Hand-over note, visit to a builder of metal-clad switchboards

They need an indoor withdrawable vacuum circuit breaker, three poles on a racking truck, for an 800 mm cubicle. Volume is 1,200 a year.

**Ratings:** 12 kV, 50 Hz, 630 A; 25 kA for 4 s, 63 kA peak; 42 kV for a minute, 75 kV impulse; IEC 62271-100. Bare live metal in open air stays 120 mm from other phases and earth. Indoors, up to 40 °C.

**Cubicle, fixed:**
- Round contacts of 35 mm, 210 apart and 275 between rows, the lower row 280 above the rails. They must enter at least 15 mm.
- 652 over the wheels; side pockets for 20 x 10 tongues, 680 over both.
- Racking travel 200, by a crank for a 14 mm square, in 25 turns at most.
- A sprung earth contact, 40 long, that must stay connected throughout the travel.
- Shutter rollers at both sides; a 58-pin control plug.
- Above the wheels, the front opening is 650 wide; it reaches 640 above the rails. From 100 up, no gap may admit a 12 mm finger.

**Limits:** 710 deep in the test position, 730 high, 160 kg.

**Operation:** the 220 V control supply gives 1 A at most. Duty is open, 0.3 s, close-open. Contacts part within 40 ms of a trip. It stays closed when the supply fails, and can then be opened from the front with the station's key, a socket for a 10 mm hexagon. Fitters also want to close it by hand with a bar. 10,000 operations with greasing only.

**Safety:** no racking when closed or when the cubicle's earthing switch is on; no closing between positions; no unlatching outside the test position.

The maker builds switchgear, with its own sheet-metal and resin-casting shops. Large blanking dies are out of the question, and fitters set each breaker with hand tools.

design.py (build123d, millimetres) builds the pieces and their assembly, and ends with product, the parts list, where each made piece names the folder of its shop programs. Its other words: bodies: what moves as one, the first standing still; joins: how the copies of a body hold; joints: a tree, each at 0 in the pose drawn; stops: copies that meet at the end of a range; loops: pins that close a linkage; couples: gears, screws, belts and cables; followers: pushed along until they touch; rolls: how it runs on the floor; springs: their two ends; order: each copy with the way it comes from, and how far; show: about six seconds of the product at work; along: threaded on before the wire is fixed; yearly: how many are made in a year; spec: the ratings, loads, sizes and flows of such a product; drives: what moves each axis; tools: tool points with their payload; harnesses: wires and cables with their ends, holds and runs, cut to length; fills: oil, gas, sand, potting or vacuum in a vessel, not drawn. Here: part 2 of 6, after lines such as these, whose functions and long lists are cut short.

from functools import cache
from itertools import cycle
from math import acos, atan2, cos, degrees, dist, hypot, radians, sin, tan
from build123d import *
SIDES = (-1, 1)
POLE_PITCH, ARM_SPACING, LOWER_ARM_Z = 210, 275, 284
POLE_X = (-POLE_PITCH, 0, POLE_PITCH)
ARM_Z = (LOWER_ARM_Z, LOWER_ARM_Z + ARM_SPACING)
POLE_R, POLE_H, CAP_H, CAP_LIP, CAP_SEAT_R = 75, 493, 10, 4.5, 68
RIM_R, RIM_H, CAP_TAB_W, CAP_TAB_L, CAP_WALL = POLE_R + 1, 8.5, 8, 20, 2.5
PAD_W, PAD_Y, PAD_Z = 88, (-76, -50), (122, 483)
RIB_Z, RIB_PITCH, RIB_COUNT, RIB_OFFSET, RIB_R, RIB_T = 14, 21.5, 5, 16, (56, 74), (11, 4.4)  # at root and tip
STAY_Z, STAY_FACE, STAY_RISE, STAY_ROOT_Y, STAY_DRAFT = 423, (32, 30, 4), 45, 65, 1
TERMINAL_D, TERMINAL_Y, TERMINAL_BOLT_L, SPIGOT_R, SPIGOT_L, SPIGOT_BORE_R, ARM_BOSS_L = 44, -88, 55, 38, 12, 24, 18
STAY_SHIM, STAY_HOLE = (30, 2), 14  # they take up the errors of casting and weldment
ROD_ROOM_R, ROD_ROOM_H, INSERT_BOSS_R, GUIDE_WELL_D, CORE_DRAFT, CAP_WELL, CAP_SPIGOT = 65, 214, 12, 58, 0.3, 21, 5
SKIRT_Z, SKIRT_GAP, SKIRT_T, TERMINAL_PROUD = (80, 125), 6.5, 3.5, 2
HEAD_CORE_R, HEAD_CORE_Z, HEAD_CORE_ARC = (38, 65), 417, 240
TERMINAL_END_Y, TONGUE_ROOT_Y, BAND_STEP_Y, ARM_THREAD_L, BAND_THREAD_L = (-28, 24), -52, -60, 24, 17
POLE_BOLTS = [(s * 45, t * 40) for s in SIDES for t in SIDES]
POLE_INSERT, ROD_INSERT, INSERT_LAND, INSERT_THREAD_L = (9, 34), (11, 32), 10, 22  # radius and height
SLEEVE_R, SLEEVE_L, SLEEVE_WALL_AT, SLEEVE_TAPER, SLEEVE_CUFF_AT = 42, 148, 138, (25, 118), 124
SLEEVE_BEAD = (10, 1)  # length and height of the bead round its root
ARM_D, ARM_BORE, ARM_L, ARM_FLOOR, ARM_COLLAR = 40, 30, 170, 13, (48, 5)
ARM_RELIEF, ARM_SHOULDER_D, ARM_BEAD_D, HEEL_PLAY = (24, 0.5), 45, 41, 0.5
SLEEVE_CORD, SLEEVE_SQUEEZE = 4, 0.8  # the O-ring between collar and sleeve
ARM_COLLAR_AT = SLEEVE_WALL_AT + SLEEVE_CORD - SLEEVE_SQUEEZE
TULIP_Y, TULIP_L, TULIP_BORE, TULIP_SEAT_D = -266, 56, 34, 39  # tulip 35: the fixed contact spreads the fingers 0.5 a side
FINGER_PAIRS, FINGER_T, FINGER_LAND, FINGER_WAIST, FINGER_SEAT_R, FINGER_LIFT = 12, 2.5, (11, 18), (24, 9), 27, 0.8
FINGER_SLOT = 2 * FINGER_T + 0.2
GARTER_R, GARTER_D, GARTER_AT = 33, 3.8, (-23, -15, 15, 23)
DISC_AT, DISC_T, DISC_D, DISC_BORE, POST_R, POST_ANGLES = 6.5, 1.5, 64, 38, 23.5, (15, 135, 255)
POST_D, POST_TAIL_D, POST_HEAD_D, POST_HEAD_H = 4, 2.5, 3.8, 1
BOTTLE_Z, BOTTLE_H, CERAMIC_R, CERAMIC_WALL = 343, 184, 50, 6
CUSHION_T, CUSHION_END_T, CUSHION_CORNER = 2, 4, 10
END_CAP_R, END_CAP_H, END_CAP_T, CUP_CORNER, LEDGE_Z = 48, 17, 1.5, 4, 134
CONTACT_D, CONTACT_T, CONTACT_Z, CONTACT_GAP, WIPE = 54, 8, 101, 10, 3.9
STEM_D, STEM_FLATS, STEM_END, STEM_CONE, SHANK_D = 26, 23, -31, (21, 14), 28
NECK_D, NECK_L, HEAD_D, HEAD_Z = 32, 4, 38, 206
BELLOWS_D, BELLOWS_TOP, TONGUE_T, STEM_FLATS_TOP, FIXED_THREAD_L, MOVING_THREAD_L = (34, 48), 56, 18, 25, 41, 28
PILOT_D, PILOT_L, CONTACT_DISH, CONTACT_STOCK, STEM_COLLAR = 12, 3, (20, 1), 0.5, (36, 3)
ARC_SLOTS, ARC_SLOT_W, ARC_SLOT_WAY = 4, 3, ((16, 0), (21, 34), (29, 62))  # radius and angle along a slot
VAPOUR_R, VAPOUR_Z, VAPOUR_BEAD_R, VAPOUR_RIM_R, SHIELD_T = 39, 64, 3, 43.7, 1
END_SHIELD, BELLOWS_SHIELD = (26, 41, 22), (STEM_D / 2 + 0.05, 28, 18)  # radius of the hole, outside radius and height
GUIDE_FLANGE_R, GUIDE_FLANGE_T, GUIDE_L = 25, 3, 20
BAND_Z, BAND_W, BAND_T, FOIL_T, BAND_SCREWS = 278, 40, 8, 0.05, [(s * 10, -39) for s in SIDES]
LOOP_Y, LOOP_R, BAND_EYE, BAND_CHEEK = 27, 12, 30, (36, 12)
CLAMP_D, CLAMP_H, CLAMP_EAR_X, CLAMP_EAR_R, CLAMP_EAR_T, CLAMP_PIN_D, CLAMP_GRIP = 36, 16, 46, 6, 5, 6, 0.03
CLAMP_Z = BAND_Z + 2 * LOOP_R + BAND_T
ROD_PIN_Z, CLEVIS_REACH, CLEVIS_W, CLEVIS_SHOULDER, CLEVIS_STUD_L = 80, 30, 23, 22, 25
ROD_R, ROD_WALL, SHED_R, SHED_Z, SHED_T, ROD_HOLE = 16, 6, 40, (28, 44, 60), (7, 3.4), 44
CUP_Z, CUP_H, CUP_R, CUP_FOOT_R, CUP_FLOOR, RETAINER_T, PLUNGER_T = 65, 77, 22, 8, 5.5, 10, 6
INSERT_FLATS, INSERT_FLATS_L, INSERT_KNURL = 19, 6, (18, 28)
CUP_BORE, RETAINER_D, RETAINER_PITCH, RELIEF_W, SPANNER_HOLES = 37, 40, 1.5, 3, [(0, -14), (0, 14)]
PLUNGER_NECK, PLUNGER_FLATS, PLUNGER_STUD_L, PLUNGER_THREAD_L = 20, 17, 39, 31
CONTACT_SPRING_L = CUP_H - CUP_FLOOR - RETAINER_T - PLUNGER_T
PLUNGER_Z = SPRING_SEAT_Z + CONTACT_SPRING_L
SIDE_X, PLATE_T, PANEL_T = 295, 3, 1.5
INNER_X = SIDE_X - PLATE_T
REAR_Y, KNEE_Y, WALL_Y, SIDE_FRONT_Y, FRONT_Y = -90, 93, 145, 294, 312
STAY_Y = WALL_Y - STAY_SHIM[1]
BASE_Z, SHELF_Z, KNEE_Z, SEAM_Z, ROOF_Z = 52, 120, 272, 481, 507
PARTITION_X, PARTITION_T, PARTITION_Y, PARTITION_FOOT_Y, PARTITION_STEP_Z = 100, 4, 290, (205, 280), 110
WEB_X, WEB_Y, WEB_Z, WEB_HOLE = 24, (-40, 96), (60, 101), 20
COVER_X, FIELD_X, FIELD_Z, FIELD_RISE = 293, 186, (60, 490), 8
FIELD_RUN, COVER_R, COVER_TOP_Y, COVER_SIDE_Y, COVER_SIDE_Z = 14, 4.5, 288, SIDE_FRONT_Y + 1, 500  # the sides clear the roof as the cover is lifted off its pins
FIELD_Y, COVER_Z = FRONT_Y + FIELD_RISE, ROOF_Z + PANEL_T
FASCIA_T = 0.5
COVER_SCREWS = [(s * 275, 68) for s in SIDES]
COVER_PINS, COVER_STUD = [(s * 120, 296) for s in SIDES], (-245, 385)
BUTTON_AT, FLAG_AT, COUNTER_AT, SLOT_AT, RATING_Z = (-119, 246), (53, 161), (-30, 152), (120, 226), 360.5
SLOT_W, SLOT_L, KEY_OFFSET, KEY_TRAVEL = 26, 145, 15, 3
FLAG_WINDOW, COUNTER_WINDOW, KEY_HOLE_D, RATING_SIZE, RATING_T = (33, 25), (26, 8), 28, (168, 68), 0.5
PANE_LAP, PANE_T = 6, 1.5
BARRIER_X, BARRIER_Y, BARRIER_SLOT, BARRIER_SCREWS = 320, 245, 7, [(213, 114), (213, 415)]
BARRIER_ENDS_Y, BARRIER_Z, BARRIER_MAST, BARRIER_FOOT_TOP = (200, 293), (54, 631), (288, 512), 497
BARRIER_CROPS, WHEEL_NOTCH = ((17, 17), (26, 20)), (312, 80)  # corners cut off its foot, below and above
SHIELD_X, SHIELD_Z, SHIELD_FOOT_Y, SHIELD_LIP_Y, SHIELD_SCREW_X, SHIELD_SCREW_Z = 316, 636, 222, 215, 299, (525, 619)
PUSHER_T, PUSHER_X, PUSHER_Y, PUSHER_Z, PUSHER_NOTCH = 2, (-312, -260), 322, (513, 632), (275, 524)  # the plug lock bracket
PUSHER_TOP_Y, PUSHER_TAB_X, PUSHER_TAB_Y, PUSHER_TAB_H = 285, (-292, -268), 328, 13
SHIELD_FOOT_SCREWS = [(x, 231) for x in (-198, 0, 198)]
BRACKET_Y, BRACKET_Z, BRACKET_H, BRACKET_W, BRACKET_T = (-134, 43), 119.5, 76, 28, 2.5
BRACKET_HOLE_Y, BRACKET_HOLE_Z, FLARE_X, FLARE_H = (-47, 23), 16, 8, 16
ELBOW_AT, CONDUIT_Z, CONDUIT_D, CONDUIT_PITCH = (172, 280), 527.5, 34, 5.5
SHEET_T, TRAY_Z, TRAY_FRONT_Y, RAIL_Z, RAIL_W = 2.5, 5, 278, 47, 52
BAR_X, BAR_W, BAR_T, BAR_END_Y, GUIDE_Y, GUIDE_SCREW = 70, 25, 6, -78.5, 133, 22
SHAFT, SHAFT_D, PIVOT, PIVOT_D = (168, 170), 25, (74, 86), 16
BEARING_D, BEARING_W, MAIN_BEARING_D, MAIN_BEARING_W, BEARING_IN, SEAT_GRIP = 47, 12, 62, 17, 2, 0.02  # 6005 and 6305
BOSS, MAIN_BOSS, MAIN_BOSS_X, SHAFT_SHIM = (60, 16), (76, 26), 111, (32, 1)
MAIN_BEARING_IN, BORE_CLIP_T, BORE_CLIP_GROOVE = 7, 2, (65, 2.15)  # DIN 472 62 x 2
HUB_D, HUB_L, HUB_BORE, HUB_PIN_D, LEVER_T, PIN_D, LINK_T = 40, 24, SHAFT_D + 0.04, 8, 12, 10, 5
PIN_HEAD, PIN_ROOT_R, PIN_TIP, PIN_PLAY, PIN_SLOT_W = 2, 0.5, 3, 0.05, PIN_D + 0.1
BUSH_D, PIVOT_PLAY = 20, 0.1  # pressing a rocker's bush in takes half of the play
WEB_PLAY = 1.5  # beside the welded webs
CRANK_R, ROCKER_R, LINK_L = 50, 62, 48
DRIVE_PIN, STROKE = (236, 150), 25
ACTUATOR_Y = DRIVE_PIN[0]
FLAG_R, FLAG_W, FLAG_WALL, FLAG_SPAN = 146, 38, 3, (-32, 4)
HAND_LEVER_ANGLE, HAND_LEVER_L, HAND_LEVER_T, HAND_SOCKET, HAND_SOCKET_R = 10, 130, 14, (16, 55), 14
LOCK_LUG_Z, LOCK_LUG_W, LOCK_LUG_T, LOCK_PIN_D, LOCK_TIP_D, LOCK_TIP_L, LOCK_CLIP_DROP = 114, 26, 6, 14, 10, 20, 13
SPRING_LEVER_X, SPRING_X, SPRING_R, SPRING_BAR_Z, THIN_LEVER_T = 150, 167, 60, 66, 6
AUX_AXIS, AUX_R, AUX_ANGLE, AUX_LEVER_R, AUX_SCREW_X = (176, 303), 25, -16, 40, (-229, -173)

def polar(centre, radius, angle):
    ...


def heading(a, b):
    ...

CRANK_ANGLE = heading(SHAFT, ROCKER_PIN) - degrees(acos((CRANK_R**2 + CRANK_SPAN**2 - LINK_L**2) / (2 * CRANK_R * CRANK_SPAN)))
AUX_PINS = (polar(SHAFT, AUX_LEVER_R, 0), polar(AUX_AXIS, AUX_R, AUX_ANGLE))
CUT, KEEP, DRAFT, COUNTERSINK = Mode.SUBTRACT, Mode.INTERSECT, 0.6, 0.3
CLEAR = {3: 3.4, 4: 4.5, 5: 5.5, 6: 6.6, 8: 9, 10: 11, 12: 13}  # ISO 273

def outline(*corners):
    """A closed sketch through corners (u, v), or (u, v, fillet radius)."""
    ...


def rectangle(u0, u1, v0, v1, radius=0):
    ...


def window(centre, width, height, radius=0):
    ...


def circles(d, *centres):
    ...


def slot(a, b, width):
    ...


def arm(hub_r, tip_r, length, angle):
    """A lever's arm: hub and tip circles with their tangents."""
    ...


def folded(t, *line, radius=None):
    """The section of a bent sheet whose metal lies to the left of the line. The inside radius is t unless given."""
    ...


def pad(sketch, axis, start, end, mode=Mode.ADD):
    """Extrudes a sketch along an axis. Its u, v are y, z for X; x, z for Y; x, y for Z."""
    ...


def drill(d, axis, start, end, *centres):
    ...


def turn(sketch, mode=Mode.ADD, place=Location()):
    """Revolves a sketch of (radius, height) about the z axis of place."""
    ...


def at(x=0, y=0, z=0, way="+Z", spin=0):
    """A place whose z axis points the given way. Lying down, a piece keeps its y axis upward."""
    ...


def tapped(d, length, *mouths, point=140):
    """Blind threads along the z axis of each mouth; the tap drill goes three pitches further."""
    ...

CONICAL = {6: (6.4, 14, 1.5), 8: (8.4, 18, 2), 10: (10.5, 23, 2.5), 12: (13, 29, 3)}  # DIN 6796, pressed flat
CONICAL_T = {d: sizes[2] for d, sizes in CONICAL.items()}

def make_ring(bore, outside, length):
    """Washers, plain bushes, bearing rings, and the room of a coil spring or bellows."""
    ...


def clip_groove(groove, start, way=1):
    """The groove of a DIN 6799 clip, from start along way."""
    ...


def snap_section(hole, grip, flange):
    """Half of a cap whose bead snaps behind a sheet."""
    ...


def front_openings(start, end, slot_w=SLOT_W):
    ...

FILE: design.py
def cover_form(inset):
    """The pan with its raised field, as a solid: the outside of the sheet, or with an inset the inside."""
    slope, side, top, face = degrees(atan2(FIELD_RISE, FIELD_RUN)), COVER_X - inset, COVER_Z - inset, FRONT_Y - inset
    spread = FIELD_RUN - inset * tan(radians(slope / 2))
    foot = rectangle(-FIELD_X - spread, FIELD_X + spread, FIELD_Z[0] - spread, FIELD_Z[1] + spread, spread + 4)
    with BuildPart() as p:
        pad(rectangle(-side, side, BASE_Z - 20, top), "Y", COVER_TOP_Y - 20, face)
        fillet(p.edges().group_by(Axis.Y)[-1].sort_by(Axis.Z)[1:], COVER_R - inset)
        extrude(at(y=face, way="+Y") * foot, FIELD_RISE, taper=90 - slope)
        creases = [edge for edge in p.edges().filter_by(Plane.XZ) if abs(edge.center().X) < side - 10 and BASE_Z - 10 < edge.center().Z < FIELD_Z[1] + FIELD_RUN + 0.1]
        fillet([edge for edge in creases if edge.length < side * 1.9], 3)
    return p.part


def make_front_cover():
    outside, inside, corner = cover_form(0), cover_form(PANEL_T), COVER_X - COVER_R - 0.5
    back, elbow_x, elbow_y = COVER_TOP_Y - 20, ELBOW_AT[0] - 24, ELBOW_AT[1] + 24
    with BuildPart() as p:
        add(outside)
        add(inside, mode=CUT)
        pad(outline((COVER_SIDE_Y, BASE_Z), (FIELD_Y + 1, BASE_Z), (FIELD_Y + 1, COVER_Z + 1), (COVER_TOP_Y, COVER_Z + 1), (COVER_TOP_Y, COVER_SIDE_Z + 1),
                    (COVER_SIDE_Y, COVER_SIDE_Z + 1)), "X", -SIDE_X, SIDE_X, KEEP)
        for s in SIDES:  # open corners
            pad(rectangle(s * corner, s * SIDE_X, COVER_SIDE_Z, COVER_Z + 1), "Y", back, FIELD_Y, CUT)
        front_openings(FRONT_Y, FIELD_Y)
        drill(CLEAR[6], "Y", FRONT_Y - PANEL_T, FRONT_Y, *COVER_SCREWS)
        drill(CLEAR[6], "Z", ROOF_Z, COVER_Z, *COVER_PINS)
        pad(rectangle(elbow_x, SIDE_X, back, elbow_y), "Z", ROOF_Z, COVER_Z, CUT)  # room for the conduit
    return p.part


def make_fascia():
    with BuildPart() as p:
        pad(rectangle(3 - FIELD_X, FIELD_X - 3, FIELD_Z[0] + 2, FIELD_Z[1] - 1.5, 1), "Y", 0, FASCIA_T)
        front_openings(0, FASCIA_T, SLOT_W + 1)  # the slot clears its plug's bead
    return p.part


def make_flag_pane():
    """Clear, and glued behind the flag's window: it keeps fingers off the moving flag."""
    width, height = (side + 2 * PANE_LAP for side in FLAG_WINDOW)
    with BuildPart() as p:
        pad(window((0, 0), width, height, 3), "Z", -PANE_T, 0)
    return p.part


def make_rating_plate():
    with BuildPart() as p:
        pad(window((0, 0), *RATING_SIZE, 2), "Z", 0, RATING_T)
    return p.part


def make_slot_plug():
    """Shuts the slot for the manual closing bar."""
    half, section = (SLOT_L - SLOT_W) / 2, snap_section(SLOT_W, FASCIA_T + PANEL_T, 2.5)
    with BuildPart() as p:
        pad(section, "Y", 0, half)
        mirror(about=Plane.YZ)
        revolve(Plane.XZ.offset(-half).location * section, Axis((0, half, 0), (0, 0, 1)), 180)
        mirror(about=Plane.XZ)
    return p.part


def make_left_barrier():
    """Closes the gap between the housing and the cubicle's wall."""
    flat, (rear, front), (bottom, top), (notch_x, notch_z) = SIDE_X + 2 * PANEL_T, BARRIER_ENDS_Y, BARRIER_Z, WHEEL_NOTCH
    with BuildPart() as p:
        pad(folded(PANEL_T, (SIDE_X + PANEL_T, rear), (SIDE_X + PANEL_T, BARRIER_Y), (BARRIER_X, BARRIER_Y), (BARRIER_X, front)), "Z", bottom, top)
        pad(rectangle(SIDE_X, flat, BARRIER_FOOT_TOP, top), "Y", rear, front, CUT)
        pad(rectangle(BARRIER_MAST[0], flat, BARRIER_MAST[1], top), "Y", BARRIER_Y, BARRIER_Y + PANEL_T)
        for z, s, (run, rise) in zip((bottom, BARRIER_FOOT_TOP), SIDES, BARRIER_CROPS):
            pad(outline((rear, z), (rear + run, z), (rear, z - s * rise)), "X", SIDE_X, flat, CUT)
        pad(outline((notch_x - 10, bottom), (notch_x, bottom + 11), WHEEL_NOTCH, (BARRIER_X, notch_z), (BARRIER_X, bottom)), "Y", BARRIER_Y, front, CUT)
        for y, z in BARRIER_SCREWS:  # slots to set its height
            pad(slot((y, z), (y, z - BARRIER_SLOT), CLEAR[6]), "X", SIDE_X, flat, CUT)
        drill(CLEAR[6], "Y", BARRIER_Y, BARRIER_Y + PANEL_T, *[(SHIELD_SCREW_X, z) for z in SHIELD_SCREW_Z])
    return p.part


def make_right_barrier():
    left = make_left_barrier()
    with BuildPart() as p:
        add(left)
        mirror(about=Plane.YZ, mode=Mode.REPLACE)
    return p.part


def make_top_shield():
    with BuildPart() as p:
        pad(folded(PANEL_T, (SHIELD_FOOT_Y, ROOF_Z), (BARRIER_Y, ROOF_Z), (BARRIER_Y, SHIELD_Z), (SHIELD_LIP_Y, SHIELD_Z)), "X", -SHIELD_X, SHIELD_X)
        for s in SIDES:
            pad(rectangle(s * SIDE_X, s * SHIELD_X, ROOF_Z, ROOF_Z + 4), "Y", SHIELD_FOOT_Y, BARRIER_Y, CUT)
        drill(CLEAR[6], "Y", BARRIER_Y - PANEL_T, BARRIER_Y, *[(s * SHIELD_SCREW_X, z) for s in SIDES for z in SHIELD_SCREW_Z])
        drill(CLEAR[5], "Z", ROOF_Z, ROOF_Z + PANEL_T, *SHIELD_FOOT_SCREWS)
    return p.part


def make_plug_lock_bracket():
    """Works the cubicle's lock on the control plug as the truck is racked in."""
    t, back, (foot, web), (bottom, top) = PUSHER_T, BARRIER_Y + PANEL_T, PUSHER_X, PUSHER_Z
    root, tip = top + 2 * t, top + PUSHER_TAB_H
    with BuildPart() as p:
        pad(folded(t, (foot, back), (web, back), (web, PUSHER_Y)), "Z", bottom, top - 2 * t)
        pad(rectangle(PUSHER_NOTCH[0], PUSHER_Y, bottom, PUSHER_NOTCH[1]), "X", web - t, web, CUT)
        pad(folded(t, (web, top - 10), (web, top), (PUSHER_TAB_X[0], top)), "Y", PUSHER_TOP_Y, PUSHER_Y)
        pad(folded(t, (PUSHER_Y - 5, top - t), (PUSHER_TAB_Y, top - t), (PUSHER_TAB_Y, root)), "X", *PUSHER_TAB_X)
        pad(outline(*[(x, root) for x in PUSHER_TAB_X], *[(x, tip, 6) for x in PUSHER_TAB_X[::-1]]), "Y", PUSHER_TAB_Y - t, PUSHER_TAB_Y)
        drill(CLEAR[6], "Y", back, back + t, *[(-SHIELD_SCREW_X, z) for z in SHIELD_SCREW_Z])
    return p.part


def make_shutter_bracket():
    """A channel with a flared mouth that takes the roller of the cubicle's shutter lever."""
    half, t, mouth = BRACKET_H / 2, BRACKET_T, BRACKET_Y[0] - 6
    with BuildPart() as p:
        pad(folded(t, (BRACKET_W, half), (0, half), (0, 0)), "Y", *BRACKET_Y)
        pad(folded(t, (mouth, half + 5), (mouth, half - t), (mouth + 10, half - t)), "X", FLARE_X, BRACKET_W)
        pad(outline((FLARE_X, half + 5), (BRACKET_W, half + 5), (BRACKET_W, half + FLARE_H, 7), (FLARE_X, half + FLARE_H, 7)), "Y", mouth, mouth + t)
        drill(CLEAR[8], "X", 0, t, *[(y, BRACKET_HOLE_Z) for y in BRACKET_HOLE_Y])
        mirror(about=Plane.XY)
    return p.part


# ---------------------------------------------------------------- interrupter
def make_envelope():
    bore, ledge, top = CERAMIC_R - CERAMIC_WALL, VAPOUR_R + 2, BOTTLE_H - END_CAP_H
    with BuildPart() as p:
        turn(outline((bore, END_CAP_H + 1), (bore + 1, END_CAP_H), (CERAMIC_R, END_CAP_H), (CERAMIC_R, top), (bore + 1, top), (bore, top - 1), (bore, LEDGE_Z),
                     (ledge, LEDGE_Z, 0.5), (ledge, LEDGE_Z - 5, 2), (bore, LEDGE_Z - 8, 2)))
    return p.part


def drawn_cup(hole_r, r, height, t):
    turn(folded(t, (hole_r, 0), (r, 0), (r, height), radius=CUP_CORNER))


def make_end_cap():
    with BuildPart() as p:
        drawn_cup(NECK_D / 2 + 0.05, END_CAP_R, END_CAP_H, END_CAP_T)
    return p.part


def make_end_shield():
    """Screens the braze between cap and ceramic from the field."""
    with BuildPart() as p:
        drawn_cup(*END_SHIELD, SHIELD_T)
    return p.part


def make_vapour_shield():
    """It floats, further than the contact gap from both sides of the open interrupter. Its lower edge is turned in, and shows the bellows a round rim."""
    centre = (VAPOUR_R - VAPOUR_BEAD_R, VAPOUR_Z + VAPOUR_BEAD_R)
    with BuildSketch() as bead:
        with Locations(centre):
            Circle(VAPOUR_BEAD_R)
            Circle(VAPOUR_BEAD_R - SHIELD_T, mode=CUT)
            Rectangle(2 * VAPOUR_BEAD_R, VAPOUR_BEAD_R, align=(Align.CENTER, Align.MIN), mode=CUT)
    with BuildPart() as p:
        turn(folded(SHIELD_T, (VAPOUR_R, centre[1]), (VAPOUR_R, LEDGE_Z), (VAPOUR_RIM_R, LEDGE_Z), radius=2 * SHIELD_T))
        turn(bead.sketch)
    return p.part


def make_bellows_shield():
    with BuildPart() as p:
        drawn_cup(*BELLOWS_SHIELD, SHIELD_T)
    return p.part


def make_bellows():
    return make_ring(*BELLOWS_D, BELLOWS_TOP - END_CAP_T)  # the room of its folds


def contact_petals(hand):
    """Spiral slots bend the current so that its own field spins the arc. The two contacts mirror each other."""
    with BuildSketch() as petals:
        Circle(CONTACT_D / 2 + CONTACT_STOCK)
        with BuildLine(mode=Mode.PRIVATE):
            path = ThreePointArc(*[polar((0, 0), radius, hand * angle) for radius, angle in ARC_SLOT_WAY])
        with PolarLocations(0, ARC_SLOTS):
            SlotArc(path, ARC_SLOT_W, mode=CUT)
        fillet([tip for tip in petals.vertices() if hypot(tip.X, tip.Y) > CONTACT_D / 2 and abs(tip.Y) > 0.01], 1.2)
    return petals.sketch


def contact_compact(hand):
    with BuildPart() as p:
        pad(contact_petals(hand), "Z", -CONTACT_STOCK, CONTACT_T + CONTACT_STOCK)
    return p.part


def contact_disc(hand):
    """The face is z = 0."""
    r, socket, floor, dish = CONTACT_D / 2, PILOT_D / 2, CONTACT_T - PILOT_L, CONTACT_DISH[0] / 2
    turn(outline((0, CONTACT_DISH[1]), (dish, CONTACT_DISH[1]), (dish, 0), (r, 0, 2), (r, CONTACT_T, 2), (socket, CONTACT_T), (socket, floor), (0, floor)))
    pad(contact_petals(hand), "Z", 0, CONTACT_T, KEEP)


def make_fixed_contact():
    with BuildPart() as p:
        contact_disc(1)
    return p.part


def make_moving_contact():
    with BuildPart() as p:
        contact_disc(-1)
    return p.part


def contact_pilot(seat, way):
    """The spigot of a stem that centres its contact for brazing."""
    r, tip = PILOT_D / 2 - 0.05, seat + way * (PILOT_L - 0.1)
    return (r, seat), (r, tip - way * 0.5), (r - 0.5, tip), (0, tip)


def make_fixed_stem():
    seat, r, neck, head, throat = CONTACT_Z + CONTACT_T, SHANK_D / 2, NECK_D / 2, HEAD_D / 2, BOTTLE_H - NECK_L
    with BuildPart() as p:
        turn(outline((0, HEAD_Z), (head, HEAD_Z), (head, BOTTLE_H), (neck, BOTTLE_H), (neck, throat), (r, throat + r - neck), (r, seat), *contact_pilot(seat, -1)))
        tapped(12, FIXED_THREAD_L, at(z=HEAD_Z, way="-Z"))
    return p.part


def flatted(d, flats):
    """A round with two flats, square to v."""
    with BuildSketch() as sketch:
        Circle(d / 2)
        Rectangle(d + 2, flats, mode=KEEP)
    return sketch.sketch


def make_moving_stem():
    """The bellows and its shield are brazed under the collar. The cone at its end wedges in the stem clamp."""
    seat, shoulder, r, neck = CONTACT_Z - CONTACT_GAP - CONTACT_T, BELLOWS_TOP + SHIELD_T, STEM_D / 2, SHANK_D / 2
    collar, collar_top = STEM_COLLAR[0] / 2, shoulder + STEM_COLLAR[1]
    with BuildPart() as p:
        turn(outline((0, STEM_END), (STEM_CONE[0] / 2, STEM_END), (r, STEM_END + STEM_CONE[1]), (r, shoulder), (collar, shoulder), (collar, collar_top),
                     (neck, collar_top + collar - neck), (neck, seat), *contact_pilot(seat, 1)))
        for s in SIDES:
            pad(rectangle(-STEM_D, STEM_D, s * STEM_FLATS / 2, s * STEM_D), "Z", STEM_END, STEM_FLATS_TOP, CUT)
        tapped(12, MOVING_THREAD_L, at(z=STEM_END))
    return p.part


def make_stem_guide():
    """Its flats keep the stem from twisting the bellows."""
    neck, t = NECK_D / 2 - 0.1, GUIDE_FLANGE_T
    with BuildPart() as p:
        turn(outline((0, -t), (GUIDE_FLANGE_R, -t), (GUIDE_FLANGE_R, 0), (neck, 0), (neck - 0.3, GUIDE_L), (0, GUIDE_L)))
        extrude(at(z=GUIDE_L, way="-Z") * flatted(STEM_D + 0.75, STEM_FLATS + 0.75), GUIDE_L + t, taper=DRAFT, mode=CUT)
    return p.part


def cushion_section(lower_r=0, upper_r=0):
    r, bottom, top = CERAMIC_R + CUSHION_T, -CUSHION_END_T, BOTTLE_H + CUSHION_END_T
    return outline((lower_r, bottom), (r, bottom, CUSHION_CORNER), (r, top, CUSHION_CORNER), (upper_r, top), (upper_r, BOTTLE_H), (lower_r, 0))


def make_cushion():
    """It runs over both seams and round both end caps, so the shrinking resin grips the interrupter only by the head of its fixed stem."""
    cap = [(0, 0), (END_CAP_R, 0, CUP_CORNER + END_CAP_T), (END_CAP_R, END_CAP_H), (CERAMIC_R, END_CAP_H)]
    with BuildPart() as p:
        turn(cushion_section(GUIDE_WELL_D / 2, HEAD_D / 2))
        turn(outline(*cap, *[(c[0], BOTTLE_H - c[1], *c[2:]) for c in cap[::-1]]), CUT)
    return p.part


# ---------------------------------------------------------------- pole
TONGUE_Z = BOTTLE_Z + HEAD_Z - ARM_Z[1]  # the upper terminal's seat, from the arm's axis
POLE_INSERTS = [*[at(u, v) for u, v in POLE_BOLTS], at(0, STAY_Y, STAY_Z - SHELF_Z, "-Y")]


@cache
def upper_terminal_blank():
    far = TERMINAL_END_Y[1] + 10
    with BuildPart() as p:
        pad(circles(TERMINAL_D), "Y", TERMINAL_Y, TERMINAL_END_Y[1])
        fillet(p.edges().sort_by(Axis.Y)[-1], 5)
        for face, beyond in ((TONGUE_Z, -TERMINAL_D), (TONGUE_Z + TONGUE_T, TERMINAL_D)):
            pad(rectangle(TONGUE_ROOT_Y, far, face, beyond, 3), "X", -TERMINAL_D, TERMINAL_D, CUT)
    return p.part


@cache
def lower_terminal_blank():
    with BuildPart() as p:
        pad(circles(TERMINAL_D), "Y", TERMINAL_Y, TERMINAL_END_Y[0])
        pad(rectangle(BAND_STEP_Y, 0, -TERMINAL_D, BAND_Z - ARM_Z[0]), "X", -TERMINAL_D, TERMINAL_D, CUT)
    return p.part


def make_upper_terminal():
    blank = upper_terminal_blank()
    with BuildPart() as p:
        add(blank)
        drill(CLEAR[12], "Z", -TERMINAL_D, TERMINAL_D)
        tapped(12, ARM_THREAD_L, at(y=TERMINAL_Y, way="+Y"))
    return p.part


def make_lower_terminal():
    blank = lower_terminal_blank()
    with BuildPart() as p:
        add(blank)
        tapped(8, BAND_THREAD_L, *[at(x, y, BAND_Z - ARM_Z[0]) for x, y in BAND_SCREWS])
        tapped(12, ARM_THREAD_L, at(y=TERMINAL_Y, way="+Y"))
    return p.part


def insert_section(r, height, *foot_radius):
    """A cast-in insert: a groove keys it in the resin, and a knurl keeps it from turning."""
    land, deep, floor = INSERT_LAND, 1.5, 4
    return outline((0, 0), (r, 0, *foot_radius), (r, land), (r - deep, land + deep), (r - deep, land + deep + floor), (r, land + 2 * deep + floor), (r, height, 3), (0, height))


def make_pole_insert():
    with BuildPart() as p:
        turn(insert_section(*POLE_INSERT))
        tapped(10, INSERT_THREAD_L, at())
    return p.part


def pole_stay():
    """The gusset that props the pole against the housing's wall when a fault current bends it."""
    (width, height, corner), reach = STAY_FACE, STAY_Y - STAY_ROOT_Y
    spread, rise = (reach * tan(radians(angle)) for angle in (STAY_DRAFT, STAY_RISE))
    low, high = (STAY_Z - SHELF_Z + s * height / 2 for s in SIDES)
    with BuildPart() as p:
        pad(outline((STAY_ROOT_Y, low - spread), (STAY_Y, low), (STAY_Y, high), (STAY_ROOT_Y, high + rise)), "X", -width, width)
        pad(outline(*[(s * width / 2, STAY_Y) for s in SIDES], *[(-s * (width / 2 + spread), STAY_ROOT_Y) for s in SIDES]), "Z", 0, POLE_H, KEEP)
        fillet(p.edges().group_by(Axis.Y)[1], corner)
    return p.part


def make_stay_shim():
    """Dropped over the stay's bolt when the pole stands tight on its foot; its thickness is picked to fill the gap."""
    side, t = STAY_SHIM
    with BuildPart() as p:
        pad(window((0, 0), side, side, 4), "Z", 0, t)
        pad(slot((0, 0), (0, -side), CLEAR[10]), "Z", 0, t, CUT)
    return p.part


def drafted_room(inset, start, end):
    """A length of the rod's room, which narrows from start to end: a round, less the bosses of the foot's inserts."""
    wall, boss, lean = ROD_ROOM_R - inset, INSERT_BOSS_R + inset, abs(end - start) * tan(radians(CORE_DRAFT))
    with BuildPart() as p:
        turn(outline((0, start), (wall, start), (wall - lean, end), (0, end)))
        for place in POLE_BOLTS:
            turn(outline((0, start), (boss, start), (boss + lean, end), (0, end)), CUT, at(*place, spin=heading((0, 0), place)))
    return p.part


def rod_room():
    """A skirt hangs from its wall and lengthens the creepage from the lower terminal to the shelf to 250."""
    (lip, root), rear = SKIRT_Z, TERMINAL_END_Y[0] - TERMINAL_PROUD
    wall, skirt, bore = drafted_room(0, 0, root), drafted_room(SKIRT_GAP, root, lip), drafted_room(SKIRT_GAP + SKIRT_T, lip, ROD_ROOM_H)
    with BuildPart() as p:
        add(wall)
        add(skirt, mode=CUT)
        add(bore)
        pad(rectangle(-POLE_R, POLE_R, -POLE_R, rear), "Z", BAND_Z + TERMINAL_PROUD - SHELF_Z, ROD_ROOM_H, CUT)  # resin round the lower terminal
        pad(circles(GUIDE_WELL_D), "Z", ROD_ROOM_H, BOTTLE_Z - SHELF_Z)
    return p.part


def make_pole_body():
    bottle, (lower, upper) = BOTTLE_Z - SHELF_Z, (z - SHELF_Z for z in ARM_Z)
    washer, bolt_seat, stay, room = CONICAL[12][1] / 2, HEAD_Z + TONGUE_T + CONICAL_T[12], pole_stay(), rod_room()
    rib = [(0, RIB_T[0] / 2), (RIB_R[0], RIB_T[0] / 2), (RIB_R[1], RIB_T[1] / 2, 2)]
    head_core = outline((HEAD_CORE_R[0] + 1, HEAD_CORE_Z), (HEAD_CORE_R[1] - 1, HEAD_CORE_Z), (HEAD_CORE_R[1], POLE_H), (HEAD_CORE_R[0], POLE_H))
    terminals = [Pos(0, 0, lower) * lower_terminal_blank(), Pos(0, 0, upper) * upper_terminal_blank()]
    with BuildPart() as arm_pad:
        pad(outline(*[(s * PAD_W / 2, PAD_Z[0], 5) for s in SIDES], *[(-s * PAD_W / 2, PAD_Z[1], 10) for s in SIDES]), "Y", *PAD_Y)
        fillet(arm_pad.edges().group_by(Axis.Y)[0], 1.5)
    with BuildPart() as p:
        turn(outline((0, 0), (POLE_R, 0), (POLE_R, POLE_H - RIM_H - 1), (RIM_R, POLE_H - RIM_H), (RIM_R, POLE_H, 1.5), (0, POLE_H)))
        add(stay)
        fillet(p.edges(Select.NEW), 3)
        add(arm_pad.part)
        turn(outline((0, 0), (CAP_SEAT_R, 0), (CAP_SEAT_R - 0.1, -CAP_SPIGOT - 1), (CAP_SEAT_R - 1, -CAP_WELL), (0, -CAP_WELL)), CUT, at(z=POLE_H))  # seat of the cap
        revolve(at(spin=90 - HEAD_CORE_ARC / 2) * Plane.XZ.location * head_core, Axis.Z, HEAD_CORE_ARC, mode=CUT)  # cores out the thick resin round the upper terminal
        for k in range(RIB_COUNT):  # creepage ribs, which run out toward the flanks
            turn(outline(*[(c[0], -c[1], *c[2:]) for c in rib], *rib[::-1]), place=at(0, -RIB_OFFSET, RIB_Z + k * RIB_PITCH, spin=90))
        for z in (lower, upper):  # bosses, with a spigot for the sleeve
            turn(outline((0, -ARM_BOSS_L), (SLEEVE_R + 1.5, -ARM_BOSS_L), (SLEEVE_R + 0.5, 0, 2), (SPIGOT_R - 0.1, 0), (SPIGOT_R - 0.6, SPIGOT_L - 1),
                         (SPIGOT_R - 1.6, SPIGOT_L), (SPIGOT_BORE_R + 1, SPIGOT_L), (SPIGOT_BORE_R, 0), (0, 0)), place=at(0, TERMINAL_Y, z, "-Y"))
        for s in SIDES:  # notches for the cap's tabs
            pad(window((s * POLE_R, 0), 4, CAP_TAB_W), "Z", POLE_H - CAP_TAB_L, POLE_H, CUT)
        add(room, mode=CUT)
        turn(cushion_section(), CUT, at(z=bottle))  # the interrupter in its cushion
        turn(outline((0, BOTTLE_H), (HEAD_D / 2, BOTTLE_H), (HEAD_D / 2, HEAD_Z), (washer, HEAD_Z), (washer, bolt_seat), (9, bolt_seat),
                     (9, bolt_seat + 12), (0, bolt_seat + 12)), CUT, at(z=bottle))  # fixed stem and terminal bolt
        add(terminals, mode=CUT)
        for place in POLE_INSERTS:
            turn(insert_section(*POLE_INSERT), CUT, place)
    return p.part


def make_pole_cap():
    r, seat, wall, lip, spigot, tab = RIM_R, CAP_SEAT_R - 0.1, CAP_WALL, CAP_LIP, CAP_SPIGOT, CAP_TAB_L - 2
    under, rim = CAP_H - wall, CAP_H - lip
    with BuildPart() as p:
        turn(outline((0, CAP_H), (r, CAP_H, 2.5), (r, rim), (r - 2.2, rim), (r - 2.3, under, 0.7), (seat + 0.6, under, 0.7), (seat + 0.5, 0), (seat - 0.1, 0),
                     (seat - 0.2, -spigot), (seat - 1.6, -spigot), (seat - 1.8, under, 0.7), (0, under)), place=at(spin=90))
        for s in SIDES:  # tabs that lie in the body's notches
            extrude(at(z=rim, way="-Z") * window((s * (r - 1.1), 0), 2, CAP_TAB_W - 0.8), rim + tab, taper=DRAFT)
    return p.part


def stem_clamp_blank():
    """A pin spanner holds it by the ears while the plunger is tightened to 40 N m, so that no torque reaches guide and bellows."""
    with BuildPart() as p:
        pad(circles(CLAMP_D), "Z", 0, CLAMP_H)
        for angle in (0, 180):
            pad(arm(CLAMP_D / 2, CLAMP_EAR_R, CLAMP_EAR_X, angle), "Z", 0, CLAMP_EAR_T)
        drill(CLAMP_PIN_D, "Z", 0, CLAMP_EAR_T, *[(s * CLAMP_EAR_X, 0) for s in SIDES])
    return p.part


def make_stem_clamp():
    """The plunger draws it on to the stem's cone, whose end stays clear of the band."""
    blank, (small, length), mouth = stem_clamp_blank(), STEM_CONE, STEM_D - CLAMP_GRIP
    with BuildPart() as p:
        add(blank)
        turn(outline((0, 0), ((mouth - (STEM_D - small) * CLAMP_H / length) / 2, 0), (mouth / 2, CLAMP_H), (0, CLAMP_H)), CUT)
    return p.part


def make_flexible_band():
    """Copper foils, press-welded solid at both ends. From the terminal they pass round the plunger and turn back under the stem clamp."""
    t, half, (cheek_x, cheek_y), (screw_x, screw_y) = BAND_T, BAND_W / 2, BAND_CHEEK, BAND_SCREWS[1]
    side = [(half, screw_y + screw_x - half, half - screw_x), (half, -LOOP_Y), (cheek_x, -cheek_y, 12), (cheek_x, cheek_y, 12), (half, LOOP_Y)]
    with BuildPart() as p:  # the foils lie loose between the ends, and are drawn as one solid
        pad(outline(*side, *[(-c[0], *c[1:]) for c in side[::-1]]), "Z", -t, 0)
        drill(BAND_EYE, "Z", -t, 0)
        drill(CLEAR[8], "Z", -t, 0, *BAND_SCREWS)
        revolve(Plane.XZ.offset(-LOOP_Y).location * rectangle(-half, half, -t, 0), Axis((0, LOOP_Y, LOOP_R), (1, 0, 0)), 180)
        pad(outline((-half, LOOP_Y), *[(s * half, -CLAMP_D / 2, 10) for s in SIDES], (half, LOOP_Y)), "Z", 2 * LOOP_R, 2 * LOOP_R + t)
        drill(CLEAR[12], "Z", 2 * LOOP_R, 2 * LOOP_R + t)
    return p.part


def make_push_rod():
    """Three sheds, below the pole's skirt, make the creepage from the live cup to the earthed insert 260."""
    (root, tip), head = (t / 2 for t in SHED_T), CUP_R + ROD_WALL
    sheds = [c for z in SHED_Z for c in ((ROD_R, z - root, 2), (SHED_R, z - tip, 1.5), (SHED_R, z + tip, 1.5), (ROD_R, z + root, 2))]
    with BuildPart() as p:
        turn(outline((0, INSERT_FLATS_L), (ROD_R, INSERT_FLATS_L), *sheds[:-1], (head, SHED_Z[-1] + root, 2), (head, CUP_Z + CUP_H, 2), (0, CUP_Z + CUP_H)))
        turn(insert_section(*ROD_INSERT), CUT)
        turn(insert_section(CUP_R, CUP_H + 5, CUP_FOOT_R), CUT, at(z=CUP_Z))
    return p.part


def make_rod_insert():
    """A spanner on its flats screws the push rod's plunger into the stem."""
    with BuildPart() as p:
        turn(insert_section(*ROD_INSERT))
        for s in SIDES:
            pad(rectangle(-ROD_R, ROD_R, s * INSERT_FLATS / 2, s * ROD_R), "Z", 0, INSERT_FLATS_L, CUT)
        tapped(12, INSERT_THREAD_L, at())
    return p.part


def make_spring_cup():
    """It is live, so the end that faces earth is well rounded."""
    bore, thread_r, seat = CUP_BORE / 2, RETAINER_D / 2, CUP_H - RETAINER_T
    with BuildPart() as p:
        turn(insert_section(CUP_R, CUP_H + 5, CUP_FOOT_R))
        split(bisect_by=Plane.XY.offset(CUP_H), keep=Keep.BOTTOM)
        turn(outline((0, CUP_FLOOR), (bore, CUP_FLOOR), (bore, seat), (thread_r + 0.2, seat), (thread_r + 0.2, seat + RELIEF_W), (thread_r, seat + RELIEF_W),
                     (thread_r, CUP_H), (0, CUP_H)), CUT)
    return p.part


def make_contact_spring():
    return make_ring(22, 36, CONTACT_SPRING_L)


PLUNGER_SHOULDER = CLAMP_Z - BAND_T - CONICAL_T[12] - PLUNGER_Z


def make_spring_plunger():
    pilot, disc, tip = 10.5, CUP_BORE / 2 - 0.1, PLUNGER_SHOULDER + PLUNGER_STUD_L
    with BuildPart() as p:
        turn(outline((0, -8), (pilot - 1, -8), (pilot, -7), (pilot, 0), (disc, 0), (disc, PLUNGER_T), (6, PLUNGER_T), (6, tip - 1.2), (4.8, tip), (0, tip)))
        pad(flatted(PLUNGER_NECK, PLUNGER_FLATS), "Z", PLUNGER_T, PLUNGER_SHOULDER)
    return p.part


def make_spring_retainer():
    """Screwed home with a pin spanner, it preloads the contact spring; its flats turn the plunger into the stem."""
    with BuildPart() as p:
        pad(circles(RETAINER_D), "Z", 0, RETAINER_T)
        chamfer(p.edges().filter_by(GeomType.CIRCLE), 1)
        pad(flatted(PLUNGER_NECK + 0.2, PLUNGER_FLATS + 0.2), "Z", 0, RETAINER_T, CUT)
        drill(4, "Z", 0, RETAINER_T, *SPANNER_HOLES)
    return p.part


def clevis_casting(stock=0):
    stud, tip = 6 + stock, CLEVIS_SHOULDER + CLEVIS_STUD_L + stock
    with BuildPart() as p:
        pad(outline((-10, -11, 6), (10, -11, 6), (10, CLEVIS_SHOULDER, 1), (-10, CLEVIS_SHOULDER, 1)), "X", -CLEVIS_W / 2, CLEVIS_W / 2)
        pad(rectangle(-LEVER_T / 2 - 0.3, LEVER_T / 2 + 0.3, -15, 17, 1), "Y", -10, 10, CUT)
        turn(outline((0, CLEVIS_SHOULDER - 1), (stud + 1, CLEVIS_SHOULDER - 1), (stud + 1, CLEVIS_SHOULDER), (stud, CLEVIS_SHOULDER, 0.8), (stud, tip), (0, tip)))
    return p.part


def countersink_for_pins(piece, axis):
    """Room for the radius under a link pin's head."""
    chamfer([hole.edge() for hole in piece.faces().sort_by(axis)[0].inner_wires()], PIN_ROOT_R)

def make_clevis():
    casting = clevis_casting()
    with BuildPart() as p:
        add(casting)
        chamfer(p.edges().sort_by(Axis.Z)[-1], 1.2)
        turn(rectangle(4.8, 7, CLEVIS_SHOULDER, CLEVIS_SHOULDER + 3), CUT)  # thread relief
        drill(PIN_D, "X", -CLEVIS_W, CLEVIS_W)
        countersink_for_pins(p, Axis.X)
    return p.part


# ---------------------------------------------------------------- arms and tulips
def make_contact_arm():
    """Only the rim of its end seats hard, under a bolt tightened to 70 N m; the collar holds the sleeve through an O-ring.

    A square shoulder takes the tulip's thrust as the truck is racked in, and a bead keeps the tulip on as it is racked out."""
    r, groove, shoulder, bead, bore = (d / 2 for d in (ARM_D, TULIP_SEAT_D, ARM_SHOULDER_D, ARM_BEAD_D, ARM_BORE))
    collar, near, far = ARM_COLLAR[0] / 2, ARM_COLLAR_AT, ARM_COLLAR_AT + ARM_COLLAR[1]
    toe, heel = (TERMINAL_Y - TULIP_Y - land - HEEL_PLAY for land in FINGER_LAND)
    with BuildPart() as p:
        turn(outline((0, 0), (r, 0), (r, near), (collar, near), (collar, far, 1), (shoulder, far), (shoulder, heel), (groove, heel), (groove, toe),
                     (bead, toe + 1.3), (bead, ARM_L, 1), (bore, ARM_L), (bore, ARM_FLOOR), (0, ARM_FLOOR)))
        drill(ARM_RELIEF[0], "Z", 0, ARM_RELIEF[1])
        drill(CLEAR[12], "Z", 0, ARM_FLOOR)
    return p.part


def make_sleeve_ring():
    with BuildPart() as p:
        Torus((ARM_D + SLEEVE_CORD) / 2, SLEEVE_CORD / 2)
    return p.part


def make_arm_sleeve():
    r, root, wall, hole, (length, height) = SLEEVE_R, SLEEVE_R + 0.5, SLEEVE_WALL_AT, ARM_D / 2 + 0.2, SLEEVE_BEAD
    bead = [(root + height, 0, 2), (root + height, length, 3), (root, length + 2 * height, 3)]
    with BuildPart() as p:
        turn(outline((SPIGOT_R, 0), *bead, (root, SLEEVE_TAPER[0], 60), (r - 2.5, SLEEVE_TAPER[1], 6), (r, SLEEVE_CUFF_AT, 6), (r, SLEEVE_L, 4),
                     (r - 5, SLEEVE_L), (r - 5.5, wall, 1), (hole, wall), (hole, wall - 4), (r - 7, wall - 4, 2)))
    return p.part


def make_tulip_finger():
    """Its x is the tulip's radius and its z the tulip's axis. The heel always bears on the arm, as the notch beside it stands clear of its disc."""
    end, waist, (near, far) = TULIP_L / 2, FINGER_WAIST[0], FINGER_LAND
    tip = [(waist, end, 4), (GARTER_R + 0.5, end, 2.5)]
    nose = [FINGER_WAIST, (TULIP_BORE / 2, near, 2), (TULIP_BORE / 2, far, 6), *tip]
    heel = [FINGER_WAIST, (TULIP_SEAT_D / 2, near, 2), (TULIP_SEAT_D / 2, far, 1), (waist, far, 1), *tip]  # its square back meets the arm's shoulder
    with BuildPart() as p:
        pad(outline(*nose, *[(c[0], -c[1], *c[2:]) for c in heel[::-1]]), "Y", -FINGER_T / 2, FINGER_T / 2)
        drill(GARTER_D + 0.1, "Y", -FINGER_T, FINGER_T, *[(GARTER_R, z) for z in GARTER_AT])
        for s, lift in zip(SIDES, (FINGER_LIFT, 0)):  # notches for the discs
            pad(window((FINGER_SEAT_R + lift - 3, s * DISC_AT), 6, DISC_T + 0.5), "Y", -FINGER_T, FINGER_T, CUT)
    return p.part


def make_tulip_disc():
    with BuildPart() as p:
        with BuildSketch():
            Circle(DISC_D / 2)
            Circle(DISC_BORE / 2, mode=CUT)
            with PolarLocations(FINGER_SEAT_R + 4, FINGER_PAIRS):
                Rectangle(8, FINGER_SLOT, mode=CUT)
        extrude(amount=DISC_T / 2, both=True)
        drill(POST_TAIL_D + 0.1, "Z", -DISC_T, DISC_T, *[polar((0, 0), POST_R, a) for a in POST_ANGLES])
    return p.part


def make_tulip_post():
    inner, outer, tail, head = DISC_AT - DISC_T / 2, DISC_AT + DISC_T / 2, POST_TAIL_D / 2, POST_HEAD_D / 2
    half = [(POST_D / 2, inner), (tail, inner), (tail, outer), (head, outer), (head, outer + POST_HEAD_H), (0, outer + POST_HEAD_H)]
    with BuildPart() as p:
        turn(outline(*half, *[(r, -z) for r, z in half[::-1]]))
    return p.part


def make_garter_spring():  # a close-wound coil joined into a ring
    with BuildPart() as p:
        Torus(GARTER_R, GARTER_D / 2)
    return p.part


# ---------------------------------------------------------------- shafts and linkage
CIRCLIP_X, CIRCLIP_T = INNER_X - BEARING_IN + SHAFT_SHIM[1], 1.2
PIVOT_CLIP_X = POLE_PITCH + WEB_X + PARTITION_T + WEB_PLAY
LEVER_X = (*POLE_X, -SPRING_LEVER_X, SPRING_LEVER_X, -BAR_X, FLAG_AT[0], SLOT_AT[0])


def make_main_shaft():
    with BuildPart() as p:
        pad(circles(SHAFT_D), "Z", 0.5 - SIDE_X, SIDE_X - 0.5)
        chamfer(p.edges().filter_by(GeomType.CIRCLE), 0.8)
        for s in SIDES:  # DIN 471 grooves
            turn(rectangle(11.95, SHAFT_D, s * CIRCLIP_X, s * (CIRCLIP_X + CIRCLIP_T + 0.1)), CUT)
        drill(HUB_PIN_D, "Y", -SHAFT_D, SHAFT_D, *[(0, x) for x in LEVER_X])
    return p.part


def make_circlip():
    with BuildPart() as p:
        turn(rectangle(11.95, 15.5, 0, CIRCLIP_T))
        pad(rectangle(0, 20, -1.5, 1.5), "Z", 0, CIRCLIP_T, CUT)
    return p.part


def make_bearing_circlip():
    """Keeps a main bearing on its shoulder."""
    r, width, lugs = BORE_CLIP_GROOVE[0] / 2, 5.5, [polar((0, 0), 27, s * 22) for s in SIDES]
    with BuildPart() as p:
        turn(rectangle(r - width, r, 0, BORE_CLIP_T))
        pad(outline((0, 0), *[polar((0, 0), 2 * r, s * 20) for s in SIDES]), "Z", 0, BORE_CLIP_T, CUT)
        pad(circles(6.5, *lugs), "Z", 0, BORE_CLIP_T)
        drill(2.5, "Z", 0, BORE_CLIP_T, *lugs)
    return p.part


CRANK_ARM = (CRANK_R, CRANK_ANGLE, LEVER_T, 11)  # length, angle, thickness, radius of the tip
DRIVE_ARM = (dist(SHAFT, DRIVE_PIN), heading(SHAFT, DRIVE_PIN), LEVER_T, 11)
SPRING_ARM = (SPRING_R, 0, THIN_LEVER_T, 9)
LOCK_ARM = (SHAFT[0] - GUIDE_Y + 1, 190, THIN_LEVER_T, 7)
LOCK_PIN_Z = polar(SHAFT, *LOCK_ARM[:2])[1] - LOCK_ARM[3]
LOCK_SPRING_Z = (LOCK_LUG_Z + LOCK_LUG_T, LOCK_PIN_Z - LOCK_CLIP_DROP)
HAND_AXIS = Rot(0, 0, HAND_LEVER_ANGLE) * at(way="+X")


def hub():
    turn(outline((0, -HUB_L / 2), (HUB_D / 2, -HUB_L / 2, 1), (HUB_D / 2, HUB_L / 2, 1), (0, HUB_L / 2)), place=at(spin=90))


def blend_into_hub(lever):
    roots = [edge for edge in lever.edges() if all(abs(hypot(*tuple(edge @ k)[:2]) - HUB_D / 2) < 0.01 and abs((edge @ k).Z) < HUB_L / 2 - 1.5 for k in (0, 0.5, 1))]
    fillet(roots, 1.5)


def lever_casting(*arms):
    with BuildPart() as p:
        hub()
        for length, angle, t, tip_r in arms:
            pad(arm(17 if t == LEVER_T else 13, tip_r, length, angle), "Z", -t / 2, t / 2)
        blend_into_hub(p)
    return p.part


def bore_and_pin(casting):
    add(casting)
    drill(HUB_BORE, "Z", -HUB_L, HUB_L)
    drill(HUB_PIN_D, "Y", -HUB_D, HUB_D)


def radial_slot(near, far, angle, width):
    pad(slot(polar((0, 0), near, angle), polar((0, 0), far, angle), width), "Z", -HUB_L, HUB_L, CUT)


def make_pole_crank():
    casting = lever_casting(CRANK_ARM)
    with BuildPart() as p:
        bore_and_pin(casting)
        drill(PIN_D, "Z", -LEVER_T, LEVER_T, polar((0, 0), *CRANK_ARM[:2]))
    return p.part


def make_drive_lever():
    """The middle pole's crank, with the arm that the actuator lifts."""
    casting, (reach, angle) = lever_casting(CRANK_ARM, DRIVE_ARM), DRIVE_ARM[:2]
    with BuildPart() as p:
        bore_and_pin(casting)
        drill(PIN_D, "Z", -LEVER_T, LEVER_T, polar((0, 0), *CRANK_ARM[:2]))
        radial_slot(ACTUATOR_Y - SHAFT[0] - 0.5, reach + 0.5, angle, PIN_SLOT_W)
    return p.part


def make_spring_lever():
    casting = lever_casting(SPRING_ARM)
    with BuildPart() as p:
        bore_and_pin(casting)
        drill(8, "Z", -HUB_L, HUB_L, (SPRING_R, 0))
        drill(5, "Z", -HUB_L, HUB_L, (AUX_LEVER_R, 0))
    return p.part


def make_interlock_lever():
    """Its tip only presses on the interlock pin, so a pin that the crank has jammed can't hold back a trip."""
    casting = lever_casting(LOCK_ARM)
    with BuildPart() as p:
        bore_and_pin(casting)
    return p.part


def hand_lever_casting():
    socket = HAND_LEVER_L - HAND_SOCKET[1] - 8
    with BuildPart() as p:
        hub()
        pad(arm(17, 12, socket + 3, HAND_LEVER_ANGLE), "Z", -HAND_LEVER_T / 2, HAND_LEVER_T / 2)
        blend_into_hub(p)
        turn(outline((0, socket - 4), (HAND_SOCKET_R, socket - 4, 4), (HAND_SOCKET_R, HAND_LEVER_L, 1), (0, HAND_LEVER_L)), place=HAND_AXIS)
    return p.part


def make_hand_lever():
    """The socket that takes the manual closing bar."""
    casting, r, depth = hand_lever_casting(), HAND_SOCKET[0] / 2, HAND_SOCKET[1]
    with BuildPart() as p:
        bore_and_pin(casting)
        turn(outline((0, 0), (r, 0), (r, depth), (0, depth + 0.6 * r)), CUT, HAND_AXIS * at(z=HAND_LEVER_L, way="-Z"))
    return p.part


def flag_moulding():
    """Shows a ring in the cover's window when open, and a bar when closed."""
    r, wall, half, bore, seen = FLAG_R, FLAG_WALL, FLAG_W / 2, HUB_BORE / 2 + 0.05, heading(SHAFT, (FRONT_Y, FLAG_AT[1]))
    swing = heading(SHAFT, (DRIVE_PIN[0], DRIVE_PIN[1] + STROKE)) - DRIVE_ARM[1]
    middle, rib = sum(FLAG_SPAN) / 2, [(2, 0), (2, wall / 2), (1, wall / 2, 0.75), (0.9, 6)]
    with BuildSketch() as sector:
        with BuildLine(mode=Mode.PRIVATE):
            path = CenterArc((0, 0), r - wall / 2, FLAG_SPAN[0], FLAG_SPAN[1] - FLAG_SPAN[0])
        SlotArc(path, wall)
    with BuildPart() as marks:
        pad(circles(16, (r * sin(radians(seen)), 0)), "X", r - 30, r + 1)
        drill(11, "X", r - 30, r + 1, (r * sin(radians(seen)), 0))
        pad(window((r * sin(radians(seen - swing)), 0), 15, 2.5), "X", r - 30, r + 1)
        drill(2 * r - 1.4, "Z", -half, half)
    with BuildPart() as p:
        extrude(sector.sketch, half, taper=DRAFT)
        pad(arm(13, 8, r - 9, middle), "Z", 0, wall / 2)
        extrude(Rot(0, 0, 180) * circles(2 * (bore + wall)), HUB_L / 2, taper=DRAFT)
        web = p.faces().filter_by(Axis.Z).filter_by_position(Axis.Z, wall / 4, wall)
        fillet([edge for edge in web.edges() if edge.is_interior], 0.75)
        extrude(Rot(0, 0, middle) * at(way="+X") * outline(*rib, *[(-c[0], *c[1:]) for c in rib[::-1]]), r - wall / 2)
        turn(outline((0, 0), (bore, 0), (bore + 0.12, HUB_L / 2), (0, HUB_L / 2)), CUT)
        mirror(about=Plane.XY)
        add(marks.part, mode=CUT)
    return p.part


def make_position_flag():
    moulding = flag_moulding()
    with BuildPart() as p:
        add(moulding)
        drill(HUB_PIN_D, "Y", -HUB_D, HUB_D)
    return p.part


def make_rocker():
    reach = PIVOT[0]
    with BuildPart() as p:
        pad(arm(18, 11, ROCKER_R, 0), "Z", -LEVER_T / 2, LEVER_T / 2)
        pad(arm(18, 11, reach, 180), "Z", -LEVER_T / 2, LEVER_T / 2)
        drill(BUSH_D, "Z", -LEVER_T, LEVER_T)
        drill(PIN_D, "Z", -LEVER_T, LEVER_T, (ROCKER_R, 0))
        radial_slot(reach - 0.5, reach + 1, 180, PIN_SLOT_W)
    return p.part


def make_rocker_bush():
    bore, r, end = PIVOT_D / 2, BUSH_D / 2 + 0.025, WEB_X - WEB_PLAY
    with BuildPart() as p:
        turn(outline((bore, -end), (r - 0.4, -end), (r, 1 - end), (r, end - 1), (r - 0.4, end), (bore, end)))
    return p.part


def make_rocker_shaft():
    with BuildPart() as p:
        pad(circles(PIVOT_D - PIVOT_PLAY), "Z", -PIVOT_CLIP_X - 8, PIVOT_CLIP_X + 8)
        chamfer(p.edges().filter_by(GeomType.CIRCLE), 1)
        for s in SIDES:
            clip_groove(12, s * PIVOT_CLIP_X, s)
    return p.part


def link_plate(length, width, t, hole):
    pad(slot((0, 0), (length, 0), width), "Z", -t / 2, t / 2)
    drill(hole, "Z", -t, t, (0, 0), (length, 0))


def make_pole_link():
    with BuildPart() as p:
        link_plate(LINK_L, 22, LINK_T, PIN_D)
        countersink_for_pins(p, Axis.Z)
    return p.part


def make_switch_link():
    with BuildPart() as p:
        link_plate(dist(*AUX_PINS), 12, SHEET_T, 5)
    return p.part


def headed_pin(d, grip, groove, *root_radius):
    r, head, tip = (d - PIN_PLAY) / 2, d / 2 + PIN_HEAD, grip + PIN_TIP
    turn(outline((0, -PIN_HEAD), (head, -PIN_HEAD, 0.5), (head, 0), (r, 0, *root_radius), (r, tip - 0.5), (r - 0.5, tip), (0, tip)))
    clip_groove(groove, grip)


PIN_GRIP, SWITCH_PIN_GRIP = CLEVIS_W + 0.1, THIN_LEVER_T + SHEET_T + 0.3


def make_link_pin():
    with BuildPart() as p:
        headed_pin(PIN_D, PIN_GRIP, 8, PIN_ROOT_R)
    return p.part


def make_switch_pin():
    with BuildPart() as p:
        headed_pin(5, SWITCH_PIN_GRIP, 4)
    return p.part
